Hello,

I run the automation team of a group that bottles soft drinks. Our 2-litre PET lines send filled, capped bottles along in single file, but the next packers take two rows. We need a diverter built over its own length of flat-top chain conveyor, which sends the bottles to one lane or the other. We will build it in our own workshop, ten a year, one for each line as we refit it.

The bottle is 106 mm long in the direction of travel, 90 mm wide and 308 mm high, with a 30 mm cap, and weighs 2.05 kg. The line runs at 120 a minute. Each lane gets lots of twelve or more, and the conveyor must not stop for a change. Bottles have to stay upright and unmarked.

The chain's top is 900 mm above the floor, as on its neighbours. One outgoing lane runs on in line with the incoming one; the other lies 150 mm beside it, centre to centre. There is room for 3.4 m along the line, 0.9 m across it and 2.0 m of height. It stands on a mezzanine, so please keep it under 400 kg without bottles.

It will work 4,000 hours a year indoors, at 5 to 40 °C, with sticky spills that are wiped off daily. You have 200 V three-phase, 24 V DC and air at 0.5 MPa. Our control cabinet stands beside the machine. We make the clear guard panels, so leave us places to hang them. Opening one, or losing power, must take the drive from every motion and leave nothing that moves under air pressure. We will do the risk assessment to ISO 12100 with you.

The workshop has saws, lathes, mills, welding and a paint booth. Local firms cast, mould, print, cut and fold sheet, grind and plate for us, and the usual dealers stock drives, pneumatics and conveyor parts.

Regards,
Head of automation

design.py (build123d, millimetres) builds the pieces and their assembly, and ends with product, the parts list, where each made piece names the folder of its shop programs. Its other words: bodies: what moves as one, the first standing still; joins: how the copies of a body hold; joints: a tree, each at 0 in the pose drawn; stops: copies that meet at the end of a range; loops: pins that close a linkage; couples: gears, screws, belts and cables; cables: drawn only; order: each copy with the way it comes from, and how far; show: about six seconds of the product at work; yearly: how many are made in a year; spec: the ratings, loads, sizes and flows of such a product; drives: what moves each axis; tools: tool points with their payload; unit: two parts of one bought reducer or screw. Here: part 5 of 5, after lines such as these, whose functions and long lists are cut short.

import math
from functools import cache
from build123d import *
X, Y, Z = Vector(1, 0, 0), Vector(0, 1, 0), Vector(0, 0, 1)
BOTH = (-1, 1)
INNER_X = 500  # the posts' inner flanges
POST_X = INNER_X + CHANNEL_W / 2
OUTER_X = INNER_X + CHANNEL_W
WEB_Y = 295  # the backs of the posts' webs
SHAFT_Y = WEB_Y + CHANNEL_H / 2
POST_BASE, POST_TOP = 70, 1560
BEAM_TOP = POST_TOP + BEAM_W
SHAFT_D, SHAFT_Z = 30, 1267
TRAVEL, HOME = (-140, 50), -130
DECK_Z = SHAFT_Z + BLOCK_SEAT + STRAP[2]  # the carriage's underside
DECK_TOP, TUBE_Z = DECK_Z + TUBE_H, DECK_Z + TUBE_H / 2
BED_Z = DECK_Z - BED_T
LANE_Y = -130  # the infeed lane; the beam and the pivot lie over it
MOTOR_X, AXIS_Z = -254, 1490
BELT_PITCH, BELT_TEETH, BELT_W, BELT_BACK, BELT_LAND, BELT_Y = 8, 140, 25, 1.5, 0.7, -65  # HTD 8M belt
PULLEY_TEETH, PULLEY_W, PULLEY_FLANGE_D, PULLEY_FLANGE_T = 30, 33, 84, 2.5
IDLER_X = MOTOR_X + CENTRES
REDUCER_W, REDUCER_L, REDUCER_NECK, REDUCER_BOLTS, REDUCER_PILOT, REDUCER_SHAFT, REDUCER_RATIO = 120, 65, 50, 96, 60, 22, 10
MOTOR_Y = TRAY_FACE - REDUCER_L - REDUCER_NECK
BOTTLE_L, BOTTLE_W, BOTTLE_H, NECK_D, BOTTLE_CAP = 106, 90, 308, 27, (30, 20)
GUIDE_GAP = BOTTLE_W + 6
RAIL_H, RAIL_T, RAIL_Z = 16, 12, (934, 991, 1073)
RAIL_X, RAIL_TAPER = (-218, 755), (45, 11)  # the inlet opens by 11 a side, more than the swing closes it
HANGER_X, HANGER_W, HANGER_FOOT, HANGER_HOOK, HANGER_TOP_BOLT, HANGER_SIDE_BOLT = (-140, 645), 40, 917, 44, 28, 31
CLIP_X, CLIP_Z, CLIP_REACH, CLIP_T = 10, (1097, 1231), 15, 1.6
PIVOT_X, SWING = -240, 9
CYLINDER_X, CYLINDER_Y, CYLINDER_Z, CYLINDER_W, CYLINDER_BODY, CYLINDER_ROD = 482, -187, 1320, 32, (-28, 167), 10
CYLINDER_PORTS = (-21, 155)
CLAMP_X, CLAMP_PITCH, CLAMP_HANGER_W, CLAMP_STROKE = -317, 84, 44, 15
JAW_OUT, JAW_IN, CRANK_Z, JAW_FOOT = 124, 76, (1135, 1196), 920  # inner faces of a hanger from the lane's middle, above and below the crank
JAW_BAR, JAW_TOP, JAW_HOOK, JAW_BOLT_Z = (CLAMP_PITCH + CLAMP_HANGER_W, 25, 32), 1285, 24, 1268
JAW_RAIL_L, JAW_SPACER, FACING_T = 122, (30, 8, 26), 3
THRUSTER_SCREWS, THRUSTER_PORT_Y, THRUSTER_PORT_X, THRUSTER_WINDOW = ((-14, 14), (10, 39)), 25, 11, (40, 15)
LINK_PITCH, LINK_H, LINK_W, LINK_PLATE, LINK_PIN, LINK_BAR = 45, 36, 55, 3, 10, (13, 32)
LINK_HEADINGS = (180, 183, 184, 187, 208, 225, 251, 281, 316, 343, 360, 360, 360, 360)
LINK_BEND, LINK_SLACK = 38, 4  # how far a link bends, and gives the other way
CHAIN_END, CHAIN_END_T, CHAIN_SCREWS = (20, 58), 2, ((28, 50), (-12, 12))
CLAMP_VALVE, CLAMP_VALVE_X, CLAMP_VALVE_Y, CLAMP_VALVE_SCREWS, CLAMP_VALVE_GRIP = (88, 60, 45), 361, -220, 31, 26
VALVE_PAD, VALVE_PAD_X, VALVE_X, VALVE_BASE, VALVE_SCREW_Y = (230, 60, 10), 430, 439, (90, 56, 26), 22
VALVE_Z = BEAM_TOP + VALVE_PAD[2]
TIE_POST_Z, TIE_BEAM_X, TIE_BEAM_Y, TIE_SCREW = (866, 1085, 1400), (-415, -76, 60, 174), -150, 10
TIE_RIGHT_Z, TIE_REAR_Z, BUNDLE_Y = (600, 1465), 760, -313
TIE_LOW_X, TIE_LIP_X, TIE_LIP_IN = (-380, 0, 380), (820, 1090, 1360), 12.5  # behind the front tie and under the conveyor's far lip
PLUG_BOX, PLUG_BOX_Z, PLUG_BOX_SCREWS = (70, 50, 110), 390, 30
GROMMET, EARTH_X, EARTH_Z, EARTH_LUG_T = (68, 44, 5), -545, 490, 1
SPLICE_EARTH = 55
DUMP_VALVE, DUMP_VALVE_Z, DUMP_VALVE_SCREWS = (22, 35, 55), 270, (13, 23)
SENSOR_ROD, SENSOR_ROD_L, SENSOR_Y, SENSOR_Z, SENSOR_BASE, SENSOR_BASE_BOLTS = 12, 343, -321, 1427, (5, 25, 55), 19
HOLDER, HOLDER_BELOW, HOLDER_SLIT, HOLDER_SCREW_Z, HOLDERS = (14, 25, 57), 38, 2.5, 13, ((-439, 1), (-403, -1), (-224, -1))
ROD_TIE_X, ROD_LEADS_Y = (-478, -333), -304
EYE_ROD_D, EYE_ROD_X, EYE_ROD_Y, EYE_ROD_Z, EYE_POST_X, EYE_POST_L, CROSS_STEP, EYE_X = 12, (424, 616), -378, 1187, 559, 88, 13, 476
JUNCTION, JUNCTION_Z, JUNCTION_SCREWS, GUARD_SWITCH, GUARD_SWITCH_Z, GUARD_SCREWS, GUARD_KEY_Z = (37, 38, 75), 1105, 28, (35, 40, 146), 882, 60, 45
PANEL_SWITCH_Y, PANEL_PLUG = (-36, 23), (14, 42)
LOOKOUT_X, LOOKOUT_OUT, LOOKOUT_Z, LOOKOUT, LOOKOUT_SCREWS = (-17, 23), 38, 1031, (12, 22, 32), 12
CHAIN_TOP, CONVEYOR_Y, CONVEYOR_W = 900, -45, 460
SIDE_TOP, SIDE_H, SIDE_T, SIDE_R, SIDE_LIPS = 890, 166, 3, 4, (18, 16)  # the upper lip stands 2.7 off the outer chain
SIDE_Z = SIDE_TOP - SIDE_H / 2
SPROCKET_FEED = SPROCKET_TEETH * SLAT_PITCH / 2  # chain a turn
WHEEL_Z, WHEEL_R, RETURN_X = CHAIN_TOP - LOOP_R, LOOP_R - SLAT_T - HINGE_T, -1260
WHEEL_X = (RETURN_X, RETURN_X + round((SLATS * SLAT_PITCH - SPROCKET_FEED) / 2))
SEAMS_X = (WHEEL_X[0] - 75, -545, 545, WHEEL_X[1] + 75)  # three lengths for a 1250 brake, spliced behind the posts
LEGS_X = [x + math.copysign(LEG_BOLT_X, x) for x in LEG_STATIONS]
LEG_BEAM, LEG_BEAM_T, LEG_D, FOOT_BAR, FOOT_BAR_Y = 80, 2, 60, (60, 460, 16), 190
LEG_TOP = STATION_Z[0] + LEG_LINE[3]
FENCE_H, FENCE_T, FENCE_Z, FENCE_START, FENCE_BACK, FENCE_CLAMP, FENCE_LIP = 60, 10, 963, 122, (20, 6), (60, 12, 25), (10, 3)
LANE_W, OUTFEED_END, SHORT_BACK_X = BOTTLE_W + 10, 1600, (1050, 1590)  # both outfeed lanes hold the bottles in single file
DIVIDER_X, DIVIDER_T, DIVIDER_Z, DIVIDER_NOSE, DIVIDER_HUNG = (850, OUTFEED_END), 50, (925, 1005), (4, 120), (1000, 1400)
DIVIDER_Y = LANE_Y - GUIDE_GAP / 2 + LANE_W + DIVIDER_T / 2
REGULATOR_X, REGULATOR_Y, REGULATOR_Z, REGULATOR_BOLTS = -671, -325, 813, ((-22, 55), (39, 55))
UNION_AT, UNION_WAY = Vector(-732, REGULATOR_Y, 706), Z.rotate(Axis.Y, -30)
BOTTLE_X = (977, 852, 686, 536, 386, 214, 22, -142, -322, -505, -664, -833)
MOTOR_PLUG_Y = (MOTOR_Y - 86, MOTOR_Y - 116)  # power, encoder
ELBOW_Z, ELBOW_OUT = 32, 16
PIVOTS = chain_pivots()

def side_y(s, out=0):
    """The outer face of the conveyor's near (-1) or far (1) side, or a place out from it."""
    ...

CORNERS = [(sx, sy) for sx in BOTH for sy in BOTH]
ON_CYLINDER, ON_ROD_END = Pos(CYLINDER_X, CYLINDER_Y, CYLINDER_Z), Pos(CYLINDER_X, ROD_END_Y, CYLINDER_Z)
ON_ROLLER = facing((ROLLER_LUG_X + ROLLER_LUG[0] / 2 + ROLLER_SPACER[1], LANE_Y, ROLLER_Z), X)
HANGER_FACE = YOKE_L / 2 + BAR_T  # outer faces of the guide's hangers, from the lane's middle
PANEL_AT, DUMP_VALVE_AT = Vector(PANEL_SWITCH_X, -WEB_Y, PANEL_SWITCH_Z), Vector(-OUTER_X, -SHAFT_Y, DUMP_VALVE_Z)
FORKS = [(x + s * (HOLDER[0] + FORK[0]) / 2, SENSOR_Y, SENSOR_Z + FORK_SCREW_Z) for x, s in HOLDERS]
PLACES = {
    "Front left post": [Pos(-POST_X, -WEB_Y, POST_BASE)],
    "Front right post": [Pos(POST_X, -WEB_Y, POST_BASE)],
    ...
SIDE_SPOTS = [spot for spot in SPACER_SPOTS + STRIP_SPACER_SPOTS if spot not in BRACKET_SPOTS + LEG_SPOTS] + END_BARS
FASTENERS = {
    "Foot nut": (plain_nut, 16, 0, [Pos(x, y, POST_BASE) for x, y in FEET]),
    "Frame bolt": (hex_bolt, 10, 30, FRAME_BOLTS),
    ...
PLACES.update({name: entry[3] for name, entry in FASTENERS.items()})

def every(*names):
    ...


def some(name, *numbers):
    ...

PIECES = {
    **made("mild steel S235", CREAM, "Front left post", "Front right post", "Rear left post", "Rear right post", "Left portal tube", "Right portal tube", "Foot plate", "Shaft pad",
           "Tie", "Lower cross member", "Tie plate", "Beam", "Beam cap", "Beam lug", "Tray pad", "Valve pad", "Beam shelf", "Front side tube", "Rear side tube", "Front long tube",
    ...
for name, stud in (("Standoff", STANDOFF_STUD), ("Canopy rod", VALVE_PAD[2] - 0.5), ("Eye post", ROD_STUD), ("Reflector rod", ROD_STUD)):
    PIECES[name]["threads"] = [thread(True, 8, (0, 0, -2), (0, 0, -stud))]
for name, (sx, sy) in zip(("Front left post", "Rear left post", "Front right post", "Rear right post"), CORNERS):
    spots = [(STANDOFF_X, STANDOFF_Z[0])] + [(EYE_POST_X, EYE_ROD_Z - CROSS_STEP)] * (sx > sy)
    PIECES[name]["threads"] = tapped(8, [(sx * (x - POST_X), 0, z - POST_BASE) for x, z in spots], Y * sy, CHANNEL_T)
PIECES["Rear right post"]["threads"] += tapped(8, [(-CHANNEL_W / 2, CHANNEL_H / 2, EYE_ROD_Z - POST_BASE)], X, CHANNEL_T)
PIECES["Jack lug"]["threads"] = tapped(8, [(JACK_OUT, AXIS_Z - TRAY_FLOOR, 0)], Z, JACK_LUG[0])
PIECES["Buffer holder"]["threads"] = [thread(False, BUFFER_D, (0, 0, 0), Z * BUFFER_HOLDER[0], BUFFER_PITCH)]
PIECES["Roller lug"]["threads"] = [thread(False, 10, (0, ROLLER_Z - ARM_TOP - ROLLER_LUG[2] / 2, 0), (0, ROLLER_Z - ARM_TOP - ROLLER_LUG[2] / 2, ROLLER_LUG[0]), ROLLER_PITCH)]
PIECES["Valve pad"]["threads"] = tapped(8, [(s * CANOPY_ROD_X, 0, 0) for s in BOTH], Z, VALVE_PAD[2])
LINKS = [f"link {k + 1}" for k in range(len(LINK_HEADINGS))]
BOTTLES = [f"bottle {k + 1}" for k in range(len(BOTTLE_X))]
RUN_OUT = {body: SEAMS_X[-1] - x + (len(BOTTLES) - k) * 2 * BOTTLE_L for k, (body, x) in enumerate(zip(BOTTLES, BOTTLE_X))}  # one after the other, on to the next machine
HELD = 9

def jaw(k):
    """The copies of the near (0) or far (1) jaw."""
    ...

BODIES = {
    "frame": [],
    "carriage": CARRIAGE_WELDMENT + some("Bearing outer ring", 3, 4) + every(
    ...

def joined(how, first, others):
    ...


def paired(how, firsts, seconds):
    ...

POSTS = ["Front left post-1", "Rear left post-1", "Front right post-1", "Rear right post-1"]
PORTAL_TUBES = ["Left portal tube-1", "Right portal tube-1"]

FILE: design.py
JOINS = [
    # MAG fillets on the painted steel
    *paired("weld", POSTS, [tube for tube in PORTAL_TUBES for _ in BOTH]), *paired("weld", POSTS, every("Foot plate")), *paired("weld", POSTS, every("Shaft pad")),
    *paired("weld", [tie for tie in every("Tie", "Lower cross member") for _ in BOTH], every("Tie plate")),
    *joined("weld", "Beam-1", every("Beam cap", "Beam lug", "Tray pad", "Valve pad", "Beam shelf")),
    *joined("weld", "Front side tube-1", every("Stub tube") + some("Side tube cap", 1, 2) + some("Block strap", 1, 2, 3, 4)),
    *joined("weld", "Rear side tube-1", some("Cross tube", 4, 5) + some("Side tube cap", 3, 4) + some("Block strap", 5, 6, 7, 8)),
    *joined("weld", "Front long tube-1", every("Stub tube", "Bed plate", "Chain post", "Lower ear") + some("Cross tube", 1, 2, 3) + some("Long tube cap", 1, 2)),
    *joined("weld", "Rear long tube-1", every("Cross tube", "Bed plate") + some("Long tube cap", 3, 4)),
    *joined("weld", "Belt post-1", ["Cross tube-3", "Belt plate-1"]), ["Chain post-1", "Carriage shelf-1", "weld"], ["Long tube cap-2", "Upper ear-1", "weld"],
    *paired("weld", every("Front long tube", "Rear long tube"), every("Track pad")), *paired("weld", POSTS, every("Weld nut")),
    # stud welds
    *paired("weld", [tube for tube in PORTAL_TUBES for _ in BOTH], every("Weld stud")),
    *paired("weld", ["Beam-1"] * 3 + ["Front right post-1"] * 2 + ["Near infeed side-1"] * 2, every("Small stud")),
    # TIG on the stainless steel
    *joined("weld", "Tray-1", every("Tray rib", "Jack lug", "Slide guide", "Slot plate", "Buffer plate")), *paired("weld", every("Buffer plate", "Slot plate"), every("Buffer holder")), ["Sensor base-1", "Sensor rod-1", "weld"],
    *joined("weld", "Arm tube-1", every("Yoke", "Roller lug", "Rod lug")), ["Arm head-1", "Yoke-1", "weld"],
    *paired("weld", [beam for beam in every("Leg beam") for _ in BOTH], every("Leg bracket")), *paired("weld", every("Leg tube") * 2, every("Leg beam", "Foot bar")),
    *[join for bar in every("Strip spacer") for join in joined("weld", bar, every("Bed rail"))], *joined("weld", "Far middle side-1", every("Side weld nut")),
    # seats, clamps and facings
    ["Servo rotor-1", "Reducer input-1", "clamp"], *paired("press", every("Bed rail"), every("Strip pin")), *joined("tie", "Sensor rod-1", every("Rod tie")),
    *joined("clamp", "Sensor rod-1", every("Sensor holder")), *joined("clamp", "Eye rod-1", every("Cross clamp", "Eye clamp")), ["Eye post-1", "Cross clamp-1", "clamp"],
    ["Reflector rod-1", "Reflector-1", "clamp"], *paired("glue", every("Jaw rail"), every("Jaw facing")),
    *joined("press", "Idler pulley-1", some("Bearing outer ring", 1, 2)), *joined("press", "Pivot housing-1", some("Bearing outer ring", 3, 4)),
]


def joint(name, kind, on, at, axis, span=None, moves=None, **more):
    return {"name": name, "type": kind, "on": on, "moves": moves or name, "at": list(at), "axis": list(axis), **({"range": list(span)} if span else {}), **more}


JOINTS = [
    joint("carriage", "slide", "frame", (0, -SHAFT_Y, SHAFT_Z), X, TRAVEL),
    joint("near jaw", "slide", "carriage", (CLAMP_X, LANE_Y - JAW_OUT, JAW_BOLT_Z), Y, (0, CLAMP_STROKE)),
    joint("far jaw", "slide", "carriage", (CLAMP_X, LANE_Y + JAW_OUT, JAW_BOLT_Z), -Y, (0, CLAMP_STROKE)),
    joint("guide", "hinge", "carriage", (PIVOT_X, LANE_Y, DECK_Z), Z, (0, SWING)),
    joint("roller", "hinge", "guide", ON_ROLLER.position, X),
    joint("swing barrel", "hinge", "carriage", ON_CYLINDER.position, Z),
    joint("swing rod", "slide", "swing barrel", ON_CYLINDER.position, Y),
    joint("drive pulley", "hinge", "frame", (MOTOR_X, BELT_Y, AXIS_Z), -Y),
    joint("rotor", "hinge", "frame", (MOTOR_X, MOTOR_Y, AXIS_Z), -Y),
    joint("idler", "hinge", "frame", (IDLER_X, BELT_Y, AXIS_Z), -Y),
    joint("conveyor", "hinge", "frame", (WHEEL_X[1], CONVEYOR_Y, WHEEL_Z), Y, moves="conveyor drive"),
    joint("conveyor return", "hinge", "frame", (WHEEL_X[0], CONVEYOR_Y, WHEEL_Z), Y),
    # The stiff side of each link stops it straight; the slack that lets it sag is counted into its range.
    *[joint(body, "hinge", base, at, Y, (b - a - LINK_BEND, b - a + LINK_SLACK), limp=True)
      for body, base, at, a, b in zip(LINKS, ["frame"] + LINKS, PIVOTS, LINK_HEADINGS[:1] + LINK_HEADINGS, LINK_HEADINGS)],
    *[joint(body, "slide", "guide" if k >= HELD else "frame", (x, LANE_Y, CHAIN_TOP), X, (0, RUN_OUT[body]), loose=True, after={ahead: RUN_OUT[ahead] for ahead in BOTTLES[:k]})
      for k, (body, x) in enumerate(zip(BOTTLES, BOTTLE_X))],
]


def put(copies, way=None, travel=60, **more):
    copies = every(copies) if isinstance(copies, str) else copies
    return [{"put": copies, **({"from": [round(v, 4) for v in way], "travel": travel} if way else {}), **more}]


def in_turn(copies, way, travel=60):
    return [step for copy in copies for step in put([copy], way, travel)]


def along_own(name, *numbers, travel=0):
    """Steps that bring these copies in along their own Z, as a screw comes."""
    ways = {}
    for k in numbers or range(1, len(PLACES[name]) + 1):
        ways.setdefault(tuple(round(v, 4) + 0 for v in Plane(PLACES[name][k - 1]).z_dir), []).append(f"{name}-{k}")
    return [step for way, copies in ways.items() for step in put(copies, way, travel or FASTENERS[name][2] + 16)]


def screws(*names):
    return [step for name in names for step in along_own(name)]


def group(name, steps, way=None, travel=60):
    return [{"group": name, "steps": steps}, *put(["@" + name], way, travel)]


def portal(k):
    a, b = 2 * k + 1, 2 * k + 2
    posts = [step for n, s in zip((a, b), BOTH) for step in group(f"post {n}", put([POSTS[n - 1]]) + along_own("Weld nut", n, travel=20), Y * s)]
    return (put([PORTAL_TUBES[k]]) + posts + put(some("Foot plate", a, b), -Z) + along_own("Shaft pad", a, b, travel=20)
            + put(some("Weld stud", a, b), Z) + put(some("Small stud", 4, 5), Y, 20) * k + put(some("Levelling foot", a, b), -Z, 90) + along_own("Foot nut", a, b, travel=70)
            + along_own("Standoff", a, b, a + 4, b + 4, travel=30) + along_own("Standoff nut", a, b))


def tie_frame(k):
    return put([every("Tie", "Lower cross member")[k]]) + [step for n in (2 * k + 1, 2 * k + 2) for step in put([f"Tie plate-{n}"], -Plane(PLACES["Tie plate"][n - 1]).z_dir, 20)]


def leg(k):
    a, b = 2 * k - 1, 2 * k
    return (put([f"Leg beam-{k}"]) + put([f"Leg bracket-{a}"], -Y) + put([f"Leg bracket-{b}"], Y) + put([f"Leg tube-{k}"], -Z) + put([f"Foot bar-{k}"], -Z)
            + put(some("Levelling foot", a + 4, b + 4), -Z, 90) + along_own("Foot nut", a + 4, b + 4, travel=70))


def jaw_steps(k):
    parts, out = jaw(k), Y * BOTH[k]
    return (put(parts["Jaw guide block"], out, 70) + put([f"Thruster body-{k + 1}"] + parts["Thruster rod"], -Z) + along_own("Thruster screw", *range(4 * k + 1, 4 * k + 5))
            + put(parts["Jaw bar"], -Z, 40) + put(parts["Jaw screw"], out, 40) + put(parts["Tongue screw"], -Z, 30)
            + put(parts["Clamp hanger"], out, 40) + put(parts["Hook bolt"], out, 30) + put(parts["Jaw spacer"], -out, 15)
            + [step for rail, facing_ in zip(parts["Jaw rail"], parts["Jaw facing"]) for step in group(rail.lower(), put([rail]) + put([facing_], -out, 10), -out, 20)] + put(parts["Jaw bolt"], out, 30))


def shaft_steps(k):
    """The loose blocks are eased over the shaft's chamfers before anything is bolted."""
    return (put([f"Shaft-{k}"]) + put([f"Bush block-{2 * k - 1}"], -X, 300) + put([f"Bush block-{2 * k}"], X, 200)
            + put([f"Shaft support-{k}"], -X, 30) + put([f"Shaft support-{k + 2}"], X, 30) + along_own("Shaft set screw", k, k + 2))


def bearing(k, way):
    return put([f"Bearing outer ring-{k}", f"Bearing inner ring-{k}"], way, 30)


CONVEYOR_STEPS = (
    put(["Near infeed side-1"]) + put(some("Small stud", 6, 7), -Y, 20) + put(["Near middle side-1"], X) + put(["Near outfeed side-1"], X) + put(some("Splice plate", 1, 2), Y)
    + along_own("Splice bolt", *range(1, 9)) + put(["Earth lug-2"], Y, 10) + along_own("Earth screw", 2)
    + put(every("Spacer", "Guard bar"), Y) + group("bed", put("Strip spacer") + put("Bed rail", Z), Y) + along_own("Side bolt", *range(1, len(SIDE_SPOTS) + 1))
    + group("return shaft", put("Return shaft") + in_turn(every("Return wheel"), Y, 500) + along_own("Wheel set screw", *range(1, 6)), Y)
    + group("drive shaft", put("Drive shaft") + put("Sprocket key", Z, 20) + in_turn(every("Sprocket")[::-1], -Y, 500) + along_own("Wheel set screw", *range(6, 11)), Y)
    + group("far side", put(["Far middle side-1"]) + put("Side weld nut", -Y, 20) + put(["Far infeed side-1"], -X) + put(["Far outfeed side-1"], X) + put(some("Splice plate", 3, 4), -Y) + along_own("Splice bolt", *range(9, 17)), Y, 160)
    + along_own("Side bolt", *range(len(SIDE_SPOTS) + 1, 2 * len(SIDE_SPOTS) + 1))
    + [step for k, s in zip((1, 2, 3, 4), BOTH * 2) for step in put([f"Flange bearing{part}-{k}" for part in ("", " insert", " ring")], Y * s, 140)] + screws("Bearing bolt", "Bearing nut") + along_own("Bearing grub screw", travel=10)
    + put("Motor key", Z, 20) + put("Gearbox post", Y) + put(every("Gear motor", "Gear motor hub"), Y, 100) + screws("Gearbox bolt")
    + [step for k in (1, 2, 3) for step in group(f"leg {k}", leg(k), -Z, 80)] + screws("Leg bolt") + along_own("Leg nut", travel=35)
    + put("Divider upright", -Y) + screws("Upright bolt", "Upright nut") + put("Wear strip", Z) + along_own("Strip pin", travel=20) + put("Strand", in_place="opened")
    + put(["End guard-1"], -X, 210) + put(["End guard-2"], X, 210) + screws("End guard screw")
    + put(some("Fence bracket", 1, 2, 3, 4), -Y) + put(some("Fence bracket", 5, 6, 7, 8), Y) + screws("Bracket bolt")
    + [step for k, (rails, rods, s) in enumerate(((["Fence-1", "Fence back-1"], some("Fence rod", 1, 2), -1), (["Lead in fence-1", "Short fence back-1"], some("Fence rod", 3, 4), -1),
                                                  (["Far fence-1", "Short fence back-2"], some("Fence rod", 5, 6), 1), (["Fence-2", "Fence back-2"], every("Long fence rod"), 1)))
       for step in group(f"fence {k + 1}", put(rails[:1]) + in_turn(rails[1:], Y * s) + put(some("Fence clamp", 2 * k + 1, 2 * k + 2), Y * s) + put(rods, Y * s)
                         + along_own("Fence screw", 2 * k + 1, 2 * k + 2), Y * -s, 85)]
    + put("Star knob", Z, 30) + group("divider", put("Divider") + put("Divider post", Z) + screws("Divider bolt") + put("Divider arm", Z) + along_own("Divider arm screw", 1, 2, 3, 4), Z, 100)
    + along_own("Divider arm screw", 5, 6, 7, 8))

CARRIAGE_STEPS = (
    put("Front long tube") + along_own("Long tube cap", 1, 2, travel=20) + put("Upper ear", X) + put("Lower ear", -Z) + put("Chain post", Z) + put("Carriage shelf", Z)
    + put(some("Cross tube", 1, 2, 3), Y) + put("Rear long tube", Y) + along_own("Long tube cap", 3, 4, travel=20) + put("Stub tube", -Y) + put(some("Cross tube", 4, 5), Y)
    + put("Front side tube", -Y) + put("Rear side tube", Y) + along_own("Side tube cap", travel=20) + put("Block strap", -Z) + put("Bed plate", -Z) + put("Belt post", Z) + put("Belt plate", Z) + put("Track pad", -Z)
    + put("Flag", Z) + screws("Flag screw", "Tube screw") + put("Clamp valve", Z) + screws("Clamp valve screw")
    + put("Roller track", -Z) + screws("Track bolt") + along_own("Shock absorber", travel=100) + along_own("Absorber nut", travel=85)
    + put("Jaw guide rail", -Z) + screws("Guide rail screw") + jaw_steps(0) + jaw_steps(1)
    + group("pivot", put("Pivot housing") + bearing(3, -Z) + put("Pivot sleeve", Z, 90) + bearing(4, Z) + put("Pivot pin", -Z, 100) + put("Pivot cap", Z) + along_own("Pivot bolt", 1), Z, 100)
    + screws("Housing screw")
    + group("arm", put("Arm tube") + put(["Yoke-1"], -X) + put(["Yoke-2"], X) + put("Arm head", -X) + put(every("Roller lug", "Rod lug"), Z)
            + put(["Guide hanger-1", "Outlet hanger-1"], -Y) + put(some("Guide hanger", 2, 3), Y) + screws("Hanger bolt"), -Z)
    + put(["End washer-3"], -Z, 20) + along_own("Pivot bolt", 2) + put("Roller spacer", X, 10) + put(every("Roller stud", "Roller"), X, 30)
    + put(some("Long rail", 1, 2, 3), Y, 30) + put(some("Long rail", 4, 5, 6), -Y, 30) + screws("Rail bolt") + put("Lookout bracket", -Y) + screws("Lookout bolt") + put("Lookout", X) + screws("Lookout screw")
    + put("Lead clip", -Y, 20) + screws("Clip screw") + put("Rod end spacer", Z)
    + group("swing cylinder", put(every("Swing barrel", "Swing switch", "Swing rod")) + put("Rod nut", Y, 30) + put(every("Rod end body", "Rod end ball"), Y, 30), X)
    + along_own("Trunnion pin", travel=25) + screws("Rod end bolt")
    + group("front shaft", shaft_steps(1), -Z) + group("rear shaft", shaft_steps(2), -Z) + screws("Block screw", "Block nut") + put("Belt riser", Z))

DRIVE_STEPS = (
    put("Tray") + put(every("Tray rib", "Jack lug", "Slide guide"), -Y, 90) + put(every("Slot plate", "Buffer plate"), Y) + put("Buffer holder", Y)
    + put(every("Reducer case", "Reducer input", "Reducer output"), -Y, 80) + screws("Reducer screw", "Reducer nut") + put(every("Servo motor", "Servo rotor"), -Y) + screws("Motor screw") + along_own("Hub screw", travel=60)
    + put("Pulley key", Z, 15) + put("Drive pulley", Y) + put(["End washer-1"], Y, 20) + along_own("Pulley screw", 1)
    + group("idler", put("Idler pulley") + bearing(1, -Y) + put("Idler sleeve", Y, 30) + bearing(2, Y) + put("Idler axle", -Y) + put(["End washer-2"], Y, 20) + along_own("Pulley screw", 2), Y)
    + put("Idler slide", -Y) + screws("Axle nut") + put("Belt", in_place="wound") + group("jack screw", put("Jack screw") + put("Jack nut", X, 60), -X, 70)
    + along_own("End buffer", travel=110) + along_own("Buffer nut", travel=60))

BEAM_STEPS = (
    put("Beam") + along_own("Beam cap", travel=20) + put(every("Beam lug", "Valve pad"), Z, 90) + put("Tray pad", -Z) + put("Beam shelf", -Y) + put(some("Small stud", 1, 2, 3), Y, 20)
    + group("belt drive", DRIVE_STEPS, -Z) + screws("Tray bolt"))

# A hoist holds the portals and the carriage until the ties are bolted in. The front shaft is the datum: the rear one's supports are tightened last, each with the carriage run up to it.
ORDER = (
    group("conveyor", CONVEYOR_STEPS) + group("left portal", portal(0), Z, 1300) + group("carriage", CARRIAGE_STEPS, Z, 700) + along_own("Support screw", 1, 2, 3, 4)
    + group("right portal", portal(1), Z, 1500) + put(some("Support screw", 5, 6), path=[[-30, 0, 0], [0, -80, 0]]) + along_own("Support screw", 7, 8)
    + [step for k, way in enumerate((-Y, Y, -X, -X)) for step in group(f"tie {k + 1}", tie_frame(k), way, 100)] + screws("Frame bolt", "Frame nut")
    + [step for bracket, s in zip(every("Frame bracket"), BOTH) for step in put([bracket], path=[[-70 * s, 0, 0], [0, 230, 0]])] + screws("Tie down bolt", "Post bolt")
    + [step for nuts, s in zip(((1, 2), (3, 4)), BOTH) for step in put(some("Post nut", *nuts), path=[[0, -25, 0], [70 * s, 0, 0]])]
    + group("beam", BEAM_STEPS, Z, 250) + screws("Beam nut") + put("Belt grip", Y) + screws("Belt screw")
    + put("Belt cover", Y, 80) + along_own("Stud nut", 1, 2, 3)
    + put(every("Fixed chain bracket", "Moving chain bracket"), -Y, 90) + screws("Chain screw") + [step for link in every("Chain link") for step in put([link], in_place="opened")]
    + put("Swing valve", Z) + screws("Swing valve screw") + put("Canopy rod", Z, 20) + put("Canopy", Z) + screws("Canopy screw")
    + screws("Guard knob", "Web screw") + along_own("Guard catch", travel=20) + screws("Catch screw")
    + group("sensor rod", put("Sensor base") + put("Sensor rod", X), -Y) + screws("Sensor base screw")
    + [step for k, (x, _) in enumerate(HOLDERS, 1) for step in group(
        f"holder {k}", put([f"Sensor holder-{k}"]) + put([f"Fork sensor-{k}"], -Z, 30) + along_own("Fork screw", 2 * k - 1, 2 * k), X, SENSOR_ROD_L - INNER_X - x + 30)]
    + screws("Holder screw") + put("Eye post", -Y, 20) + along_own("Standoff nut", 5) + put("Cross clamp", -Y, 30) + put("Eye rod", -X, 80) + put("Eye clamp", -X, 90) + put("Counting eye", Z) + screws("Eye screw")
    + put("Reflector rod", -X, 20) + along_own("Standoff nut", 6) + put("Reflector", -X, 130) + put(every("Junction box", "Junction gland"), X) + put("Guard switch", X) + along_own("Box screw", travel=60)
    + put("Panel bracket", Y, 15) + along_own("Stud nut", 4, 5) + group("panel switch", put("Panel switch") + put(["Panel switch nut-2"], -Y, 50), Y, 45) + put(["Panel switch nut-1"], -Y, 50)
    + put(every("Regulator body", "Regulator bowl", "Regulator bonnet", "Pressure switch"), -Y) + along_own("Stud nut", 6, 7) + put("Hose union", -Y) + put(every("Plug box", "Cable grommet"), Y) + screws("Plug box screw")
    + group("dump valve", put("Dump valve") + put("Air coupling", -Y, 20) + put("Silencer", -Y, 20), -X) + screws("Dump valve screw") + put(["Earth lug-1"], Y, 10) + along_own("Earth screw", 1)
    + along_own("Cable tie", travel=20) + screws("Tie screw") + put("Rod tie", in_place="tied")
    + [step for k, x in enumerate(BOTTLE_X, 1) for step in put([f"Bottle-{k}", f"Bottle cap-{k}"], -X, x - SEAMS_X[0] + BOTTLE_L)])

# Electrics. The cabinet (PLC, safety relay, servo amplifier, inverter) stands apart and is left out; its cables end at the plug box.
#   200 V three-phase, 6 A, 18 A peak, from the servo amplifier: servo motor, by the 4 x 0.75 power cable; its encoder takes 5 V, 0.2 A by a cable of its own.
#   200 V three-phase, 2.3 A, from the inverter: the conveyor's gear motor, by a 4 x 1.0 cable under the bed.
#   24 V, 2 A, from the cabinet's supply, with the PLC's inputs and outputs:
#     carriage cable, through the cable chain to the clamp valve's terminals: clamp valve, four piston switches;
#     field cable, to the junction box on the front right post: both coils of the swing valve, panel switch;
#     leads straight to the plug box: three fork sensors, pressure switch, and the dump valve's coil (0.13 A, from a contact of the safety relay).
#   The breakers of both motors and the fuse of the 24 V are in the cabinet. Its earth goes to a lug on the front left post, to one on the conveyor, and with each motor's cable to that motor.
#   The front and the rear guard switch each have a two-channel lead, and lie in series with the cabinet's stop button. Any of them opens the safety relay, which cuts servo torque, inverter and dump valve.
#   A spring locks both guard switches. A safety timer feeds their coils (0.3 A each) through the same leads, once the drive has been off for longer than the carriage can coast.
#   No axis has a brake: a carriage that coasts (60 kg at 1.2 m/s, 43 J) ends on a 147 J buffer. The pressure switch tells the PLC that the air is gone.
# Air: coupling, dump valve, filter-regulator (0.2 MPa), the swing valve's sub-plate, and from its supply gallery through the cable chain to the clamp valve.
def cable(d, finish, *stops):
    """Each stop is (body, point) or (body, point, direction); without one the cable runs on smoothly."""
    points, through = [Vector(stop[1]) for stop in stops], []
    for k, stop in enumerate(stops):
        way = Vector(stop[2]) if len(stop) > 2 else (points[k + 1] - points[k]).normalized() + (points[k] - points[k - 1]).normalized()
        through.append([stop[0], [round(v, 1) for v in points[k]], [round(v, 3) for v in way.normalized()]])
    return {"d": d, "finish": finish, "through": through}


def on(body, *points):
    """Points (x, y, z), or (x, y, z, direction), on one body."""
    return [(body, p[:3], *p[3:]) for p in points]


def up_the_post(side, out, first=0):
    """A cable's place in the bundle, from the ties on the post to the first on the beam."""
    x, y = -OUTER_X - out, BUNDLE_Y + side
    return on("frame", *[(x, y, z, Z) for z in (*TIE_POST_Z[first:], POST_TOP - 25)], (x + 18, y + 28, POST_TOP + 12 + 0.8 * out), (-510, -215 + side, BEAM_TOP - 28 + out),
              (TIE_BEAM_X[0], TIE_BEAM_Y + side, BEAM_TOP + out, X))


def from_plug_box(k, side, out):
    return on("frame", (-565 + 10 * k, -272, PLUG_BOX_TOP, Z), (-572 + 7 * k - out / 2, -274, 590), (-OUTER_X - out - 6, -300 + side / 2, 720)) + up_the_post(side, out)


def along_the_beam(side, out):
    return on("frame", *[(x, TIE_BEAM_Y + side, BEAM_TOP + out, X) for x in TIE_BEAM_X[1:]])


def through_the_chain(side):
    shift = Y * side
    return ([("frame", PIVOTS[0] + shift + X * CHAIN_END[1], -X)] + [(body, (a + b) / 2 + shift, b - a) for body, a, b in zip(LINKS, PIVOTS, PIVOTS[1:])]
            + [("carriage", PIVOTS[-1] + shift + X * CHAIN_END[1], X)])


def to_the_motor(y, lower):
    return on("frame", (-345, -172, 1641 + lower), (-308, -222, 1610 + lower), (-310, y + 62, 1574 + lower), (-340, y + 30, 1553), (-318, y, 1540), (MOTOR_X - 14, y, AXIS_Z + 47, X))


def from_the_fork(k, side, out):
    """Along the sensor rod, behind the post, and down in the bundle."""
    (x, y, z), level = FORKS[k], SENSOR_Z + 3.5 * (k - 1)
    return cable(3, BLACK, *on("frame", (x, y + 10, z + 6, Z), (x - 10, ROD_LEADS_Y, level, -X), (ROD_TIE_X[0] - 2, ROD_LEADS_Y, level, -X), (-498, -288, level - 4), (-545, -286, level - 30), (-OUTER_X - out, -290 + 2 * k, 1280),
                               *[(-OUTER_X - out, BUNDLE_Y + side, tie_z, -Z) for tie_z in TIE_POST_Z[1::-1]], (-584 - 3 * k, -286, 720), (-574 + 4 * k, -285, 580), (-566 + 5 * k, -285, PLUG_BOX_TOP, -Z)))


def along_the_tie(y, z):
    return [(x, y, z, -X) for x in TIE_LOW_X[::-1]]


def to_the_clamp(d, finish, y, x, port_y, port_z):
    z = DECK_TOP + 4.5
    return cable(d, finish, *on("carriage", (CLAMP_VALVE_X - CLAMP_VALVE[0] / 2, y, z, -X), (x + 75, y, z, -X), (x + 5, (y + port_y) / 2 + 4, z + 8), (x, port_y, DECK_TOP - 28, -Z), (x, port_y, port_z, -Z)))


def spare_coil(turns):
    """The photocell's spare cable, coiled in the post's channel."""
    loop = ((-24, 24, -Z), (-24, -24, -Z), (0, -48, X), (24, -24, Z), (24, 24, Z), (0, 48, -X))
    return [("frame", (POST_X + x, -307 - 0.9 * k, 1015 + z), way) for k, (x, z, way) in enumerate((loop * turns)[:-4])]


PLUG_BOX_TOP = PLUG_BOX_Z + PLUG_BOX[2] / 2 + GROMMET[2]
BLACK, GREY, TUBE = "black PVC", "grey PVC", "black polyurethane"
JUNCTION_TOP, VALVE_END, TERMINALS_X, TERMINALS_Y = JUNCTION_Z + JUNCTION[2] / 2, VALVE_X + VALVE_BASE[0] / 2, CLAMP_VALVE_X + CLAMP_VALVE[0] / 2, CLAMP_VALVE_Y + CLAMP_VALVE[1] / 2
COIL_PLUG_Z = VALVE_Z + VALVE_BASE[2] + 47
DUMP_VALVE_X, CLIPS_X, CLIPS_Y = -OUTER_X - DUMP_VALVE[0] / 2, HANGER_X[1] + CLIP_X + CLIP_REACH, LANE_Y - HANGER_FACE - 3.2
ELBOWS = [(CYLINDER_X + ELBOW_OUT, CYLINDER_Y + y, CYLINDER_Z + ELBOW_Z, -X) for y in CYLINDER_PORTS]
CABLES = [
    # servo power and encoder
    cable(7, BLACK, *from_plug_box(0, -8.5, 8.5), *to_the_motor(MOTOR_PLUG_Y[0], 0)),
    cable(6, BLACK, *from_plug_box(1, -7, 17), *to_the_motor(MOTOR_PLUG_Y[1], 8)),
    # carriage cable and field cable
    cable(8, BLACK, *from_plug_box(2, 0, 8.5), *along_the_beam(0, 8.5), *on("frame", (330, -160, 1660), (450, -166, 1670, X), (482, -188, 1653)), *through_the_chain(13),
          *on("carriage", (482, -204, 1407, -Z), (448, -199, 1374, -X), (TERMINALS_X, -199, 1374, -X))),
    cable(6, GREY, *from_plug_box(3, 8.5, 8.5), *along_the_beam(8.5, 8.5), *on("frame", (300, -95, 1650), (520, -92, 1652, X), (590, -190, 1615), (592, -300, 1560), (585, -SHAFT_Y, TIE_RIGHT_Z[1], -Z),
                                                                                 (585, -SHAFT_Y, 1280, -Z), (OUTER_X + JUNCTION[0] / 2, -SHAFT_Y, JUNCTION_TOP + 27, -Z))),
    # air: feed hose, main line, line to the carriage, and the swing cylinder's two tubes
    cable(10, TUBE, *on("frame", (DUMP_VALVE_X, -292.5, DUMP_VALVE_Z, Y), (-580, -228, 335, Z), (-564, -228, 470), (-590, -272, 560), (-663, -320, 615), (*(UNION_AT - UNION_WAY * 21), UNION_WAY))),
    cable(10, TUBE, *on("frame", (*(UNION_AT + UNION_WAY * 21), UNION_WAY), (-760, REGULATOR_Y, 773, Z), (REGULATOR_X - 48, REGULATOR_Y, REGULATOR_Z, X))),
    cable(8, TUBE, *on("frame", (REGULATOR_X + 56, REGULATOR_Y, REGULATOR_Z + 28, Z)), *up_the_post(3, 17.5, 1), *along_the_beam(3, 17.5),
          *on("frame", (300, -112, 1695), (385, -78, 1698, X), (420, LANE_Y + 15, 1683, -Y))),
    cable(8, TUBE, *on("frame", (VALVE_END, -152, 1655, X), (516, -186, 1646, -Y)), *through_the_chain(3),
          *on("carriage", (486, -230, 1407, -Z), (448, -241, 1374, -X), (TERMINALS_X, -241, 1374, -X))),
    cable(6, TUBE, *on("frame", (VALVE_END, -143, 1665, X), (526, -186, 1652, -Y)), *through_the_chain(-6), *on("carriage", (520, -220, 1415), (535, -210, 1378, -Z)), *on("swing barrel", ELBOWS[0])),
    cable(6, TUBE, *on("frame", (VALVE_END, -134, 1651, X), (535, -190, 1643, -Y)), *through_the_chain(-14), *on("carriage", (520, -222, 1428), (548, -150, 1385)),
          *on("swing barrel", (545, -70, 1356), ELBOWS[1])),
    # the clamp's four tubes and two switch leads
    *[to_the_clamp(6, TUBE, y, CLAMP_X + sx * THRUSTER_PORT_X, LANE_Y + s * THRUSTER_PORT_Y, BED_Z + 16) for y, (sx, s) in zip((-232, -225, -205, -198), CORNERS)],
    *[to_the_clamp(3, GREY, y, CLAMP_X, LANE_Y + s * THRUSTER_PORT_Y, BED_Z + 5) for y, s in zip((-218, -212), BOTH)],
    # the swing cylinder's switches
    cable(3, GREY, *on("swing barrel", (502, -110, CYLINDER_Z + 5, Z)), *on("carriage", (470, -115, 1378), (400, -140, 1385), (380, TERMINALS_Y, 1385, -Y))),
    cable(4, GREY, *on("guide", (674, -219, LOOKOUT_Z + 16, Z), (CLIPS_X, CLIPS_Y, CLIP_Z[0] - 5, Z), (CLIPS_X, CLIPS_Y, CLIP_Z[1] + 30, Z), (645, -172, 1312), (580, -140, 1345)),
          *on("carriage", (490, -135, 1392), (420, -150, 1395), (395, TERMINALS_Y, 1395, -Y))),
    # the swing valve's coils
    cable(4, GREY, *on("frame", (VALVE_X - 80, -148, COIL_PLUG_Z, -X), (328, -156, 1690, -Z), (365, -174, 1651, X), (470, -176, 1680), (548, -185, 1645), (586, -300, 1575), (583, -322, TIE_RIGHT_Z[1], -Z), (581, -328, JUNCTION_TOP, -Z))),
    cable(4, GREY, *on("frame", (VALVE_X + 80, -148, COIL_PLUG_Z, X), (552, -156, 1690, -Z), (560, -190, 1630), (584, -292, 1570), (583, -307, TIE_RIGHT_Z[1], -Z), (581, -302, JUNCTION_TOP, -Z))),
    # fork sensors
    *[from_the_fork(k, side, out) for k, (side, out) in enumerate(((9.3, 14.2), (13, 13.5), (11, 18)))],
    cable(4, GREY, *on("frame", (EYE_X + 7, EYE_ROD_Y, EYE_ROD_Z + 19, X), (535, -365, 1208), (543, -325, 1180), (520, -310, 1110)), *spare_coil(3),
          *on("frame", (545, -345, 970), (592, -346, 985), (607, -328, 1035), (607, -326, JUNCTION_Z - JUNCTION[2] / 2, Z))),
    cable(4, GREY, *on("frame", (*(PANEL_AT + (0, PANEL_SWITCH_Y[1] + PANEL_PLUG[0] / 2, PANEL_PLUG[1])), Z), (497, -268, 1481, X), (530, -272, 1440), (570, -274, 1300), (594, -272, 1150, -Z), (594, -296, 1118, -Y))),
    cable(5, GREY, *on("frame", (588, -SHAFT_Y, GUARD_SWITCH_Z - GUARD_SWITCH[2] / 2, -Z), (584, -316, TIE_RIGHT_Z[0], -Z), (583, -292, 545), (535, -284, 523),
                       *along_the_tie(-288, 522), (-480, -282, 512), (-510, -278, PLUG_BOX_TOP, -Z))),
    cable(5, GREY, *on("frame", (588, SHAFT_Y, GUARD_SWITCH_Z - GUARD_SWITCH[2] / 2, -Z), (584, -BUNDLE_Y, TIE_REAR_Z, -Z), (598, 270, 682), (630, 160, 656),
                       *[(LEGS_X[1] - 16, y, LEG_TOP + LEG_BEAM + 3, -Y) for y in (50, -140)], (626, -220, 652), (548, -252, 566), (470, -276, 524), *along_the_tie(-281, 521), (-478, -272, 516),
                       (-508, -268, PLUG_BOX_TOP, -Z))),
    cable(4, GREY, *on("frame", (DUMP_VALVE_X, -296.5, DUMP_VALVE_Z + 78.5, Z), (-598, -290, 440), (-584, -266, 490), (-562, -254, PLUG_BOX_TOP, -Z))),
    cable(3, GREY, *on("frame", (REGULATOR_X, -356, REGULATOR_Z - 15, -Z), (-662, -356, 765), (-640, -355, 750, X), (-622, -354, 771, Z), (-639, -352, 789, -X), (-655, -350, 768, -Z), (-634, -349, 748, X),
                       (-606, -336, 758), (-600, -312, 715), (-578, -260, 560), (-548, -254, PLUG_BOX_TOP, -Z))),
    # the conveyor's motor: under the far lip, across on the middle leg's beam, and along the front tie
    cable(9, BLACK, *on("frame", (WHEEL_X[1] - 88, 275, 680, -X), (1440, 235, 692), *[(x, side_y(1, -TIE_LIP_IN), SIDE_TOP - SIDE_H - 8, -X) for x in TIE_LIP_X[::-1]], (735, 145, 690),
                        *[(LEGS_X[1], y, LEG_TOP + LEG_BEAM + 5, -Y) for y in (50, -140)], (640, -225, 660), (555, -262, 570), (470, -283, 512), *along_the_tie(-286, 508), (-480, -262, 503),
                        (-514, -256, PLUG_BOX_TOP, -Z))),
    # earths of the frame and of the conveyor
    cable(3, "green-yellow PVC", *on("frame", (EARTH_X, 2 - WEB_Y, EARTH_Z - 16, -Z), (EARTH_X, 6 - WEB_Y, PLUG_BOX_TOP, -Z))),
    cable(3, "green-yellow PVC", *on("frame", (SEAMS_X[1] + 16, -261.8, SIDE_Z - SPLICE_EARTH, X), (-505, -248, 735), (-510, -245, 690), (-526, -262, PLUG_BOX_TOP, -Z))),
]


def link_angles(travel):
    """The cable chain's bend rolls on by half the carriage's travel; the eighth and the last hinge close the loop."""
    def heading(k):
        k = min(max(k, 0), len(LINK_HEADINGS) - 1.001)
        return LINK_HEADINGS[int(k)] + (k % 1) * (LINK_HEADINGS[int(k) + 1] - LINK_HEADINGS[int(k)])

    turned_by = [0] + [drawn - heading(k + travel / 2 / LINK_PITCH) for k, drawn in enumerate(LINK_HEADINGS)]
    return {body: round(b - a, 2) for k, (body, a, b) in enumerate(zip(LINKS, turned_by, turned_by[1:])) if k not in (7, 13)}


def pose(run, carriage, jaws, guide, lag):
    """run: how far the chain has come; lag: how far the clamp has held its bottle back. A bottle that meets the one ahead slips on the chain."""
    move, ahead = {"carriage": carriage, "near jaw": jaws, "far jaw": jaws, "guide": guide, "conveyor": 360 * run / SPROCKET_FEED}, QUEUE_X + QUEUE_PITCH
    for k, (body, x) in enumerate(zip(BOTTLES, BOTTLE_X)):
        ahead = x + run - lag if k == HELD else min(x + run, ahead - QUEUE_PITCH)
        move[body] = ahead - x - carriage * (k >= HELD)
    return {**{name: round(value, 2) for name, value in move.items()}, **link_angles(carriage)}


def scenes(*goals):
    show, last = [], (0,) * 5
    for goal in goals:
        run, travel = goal[0] - last[0], abs(goal[1] - last[1])
        steps, seconds = max(1, round(travel / LINK_PITCH), round(run / BOTTLE_L)), run / LINE_SPEED or travel / HOMING_SPEED
        show += [{"move": pose(*[a + (b - a) * (k + 1) / steps for a, b in zip(last, goal)]), "seconds": round(seconds / steps, 3), "steady": True} for k in range(steps)]
        last = goal
    return show


GRIP = JAW_IN - JAW_SPACER[1] - RAIL_T - FACING_T - BOTTLE_W / 2
LINE_SPEED, HOMING_SPEED = 330, 100  # 120 bottles a minute
QUEUE_X, QUEUE_PITCH = OUTFEED_END - 50, BOTTLE_L + 2  # the bottles queue at the near lane's end, where the next machine would take them

RAMP, MATCH, LAG = 24, 50, 146  # of chain: while the carriage starts or stops, while the jaws move, and the gap gained
MEET = CLAMP_X + HOME - BOTTLE_X[HELD] + RAMP / 2  # of chain, until the clamp runs abreast of its bottle
STAND = HOME + RAMP + MATCH  # where the carriage waits with the bottle
SHOW = scenes(
    (0, HOME, 0, 0, 0),  # the carriage finds its home switch
    (MEET - RAMP, HOME, 0, 0, 0),  # the chain starts, and from here on never stops
    (MEET, HOME + RAMP / 2, 0, 0, 0),  # the carriage runs up to the chain's speed
    (MEET + MATCH, STAND - RAMP / 2, GRIP, 0, 0),  # the clamp runs with a bottle and takes it
    (MEET + MATCH + RAMP, STAND, GRIP, 0, RAMP / 2),  # brings it to rest
    (MEET + MATCH + LAG, STAND, GRIP, 0, LAG - RAMP / 2),  # holds it back, so that a gap opens ahead of it
    (MEET + MATCH + LAG + RAMP, STAND + RAMP / 2, GRIP, 0, LAG),  # runs up again
    (MEET + 2 * MATCH + LAG + RAMP, STAND + RAMP / 2 + MATCH, 0, 0, LAG),  # and lets go at the chain's speed
    (MEET + 2 * MATCH + LAG + 2 * RAMP, STAND + RAMP + MATCH, 0, 0, LAG),  # the carriage stops short of its limit switch
    (530, HOME, 0, 0, LAG),  # the carriage returns
    (1005, HOME, 0, 0, LAG),  # the gap runs down the guide, until the last bottle ahead of it has left
    (1130, HOME, 0, SWING, LAG),  # the outlet swings across within the gap
    (1410, HOME, 0, SWING, LAG),  # and the bottles run toward the far lane
)

product = {
    "name": "Two-lane bottle diverter",
    "yearly": 10,
    "pieces": PIECES,
    "bodies": BODIES,
    "joins": JOINS,
    "joints": JOINTS,
    "stops": [{"joint": "guide", "at": at, "between": ["Arm tube-1", absorber]} for at, absorber in zip((0, SWING), every("Shock absorber"))],
    "loops": [{"between": ["swing rod", "guide"], "at": list(ON_ROD_END.position), "axis": [0, 0, 1]},
              {"between": [LINKS[-1], "carriage"], "at": list(PIVOTS[-1]), "axis": [0, 1, 0]}],
    "couples": [
        {"follows": "drive pulley", "drive": "carriage", "ratio": 360 / (PULLEY_TEETH * BELT_PITCH), "between": ["Drive pulley-1", "Belt grip-1"], "belt": "Belt-1"},
        {"follows": "rotor", "drive": "drive pulley", "ratio": REDUCER_RATIO, "between": ["Reducer input-1", "Reducer output-1"], "unit": True},
        {"follows": "idler", "drive": "drive pulley", "between": ["Idler pulley-1", "Drive pulley-1"], "belt": "Belt-1"},
        {"follows": "conveyor return", "drive": "conveyor", "between": ["Return wheel-2", "Sprocket-2"], "belt": "Strand-2"},
    ],
    "drives": [
        {"joint": "carriage", "by": ["Servo motor-1", "Servo rotor-1"], "rated": 590, "peak": 1000, "speed": 1200},  # 2.4 N m x 10 x 0.95 on a 38.2 radius; the peak is limited for the belt
        {"joint": "near jaw", "by": ["Thruster body-1", "Thruster rod-1"], "rated": 75, "peak": 75, "speed": 100},  # closes by pulling: bore 25, rod 12, at 0.2 MPa
        {"joint": "far jaw", "by": ["Thruster body-2", "Thruster rod-2"], "rated": 75, "peak": 75, "speed": 100},
        {"joint": "guide", "by": ["Swing barrel-1", "Swing rod-1"], "rated": 59, "peak": 70, "speed": 35},  # 82 N pulling, 98 N pushing, 722 from the pivot; the flow controls are set to 440 mm/s
        {"joint": "conveyor", "by": ["Gear motor-1", "Gear motor hub-1"], "rated": 55, "peak": 80, "speed": 360},
    ],
    "tools": [{"on": "Jaw rail-2", "at": [CLAMP_X, LANE_Y, RAIL_Z[1]], "payload_kg": 2.05}, {"on": "Long rail-2", "at": [RAIL_X[1], LANE_Y, RAIL_Z[1]], "payload_kg": 10.25}],
    "cables": CABLES,
    "order": ORDER,
    "show": SHOW,
    "spec": {"grams": 355000, "volts": 200, "watts": 1200, "loads": [
        {"on": "Jaw rail-2", "newtons": 75, "way": [0, -1, 0], "at": [CLAMP_X, LANE_Y - BOTTLE_W / 2 - FACING_T - GRIP, RAIL_Z[1]]},
        {"on": "Long rail-2", "newtons": 100, "way": [0, -1, 0], "at": [RAIL_X[1], LANE_Y - GUIDE_GAP / 2, RAIL_Z[1]]},
        {"on": "Divider-1", "newtons": 100, "way": [0, 1, 0], "at": [DIVIDER_HUNG[0], DIVIDER_Y - DIVIDER_T / 2, FENCE_Z]},
        {"joint": "carriage", "newtons": 1000}]},
}
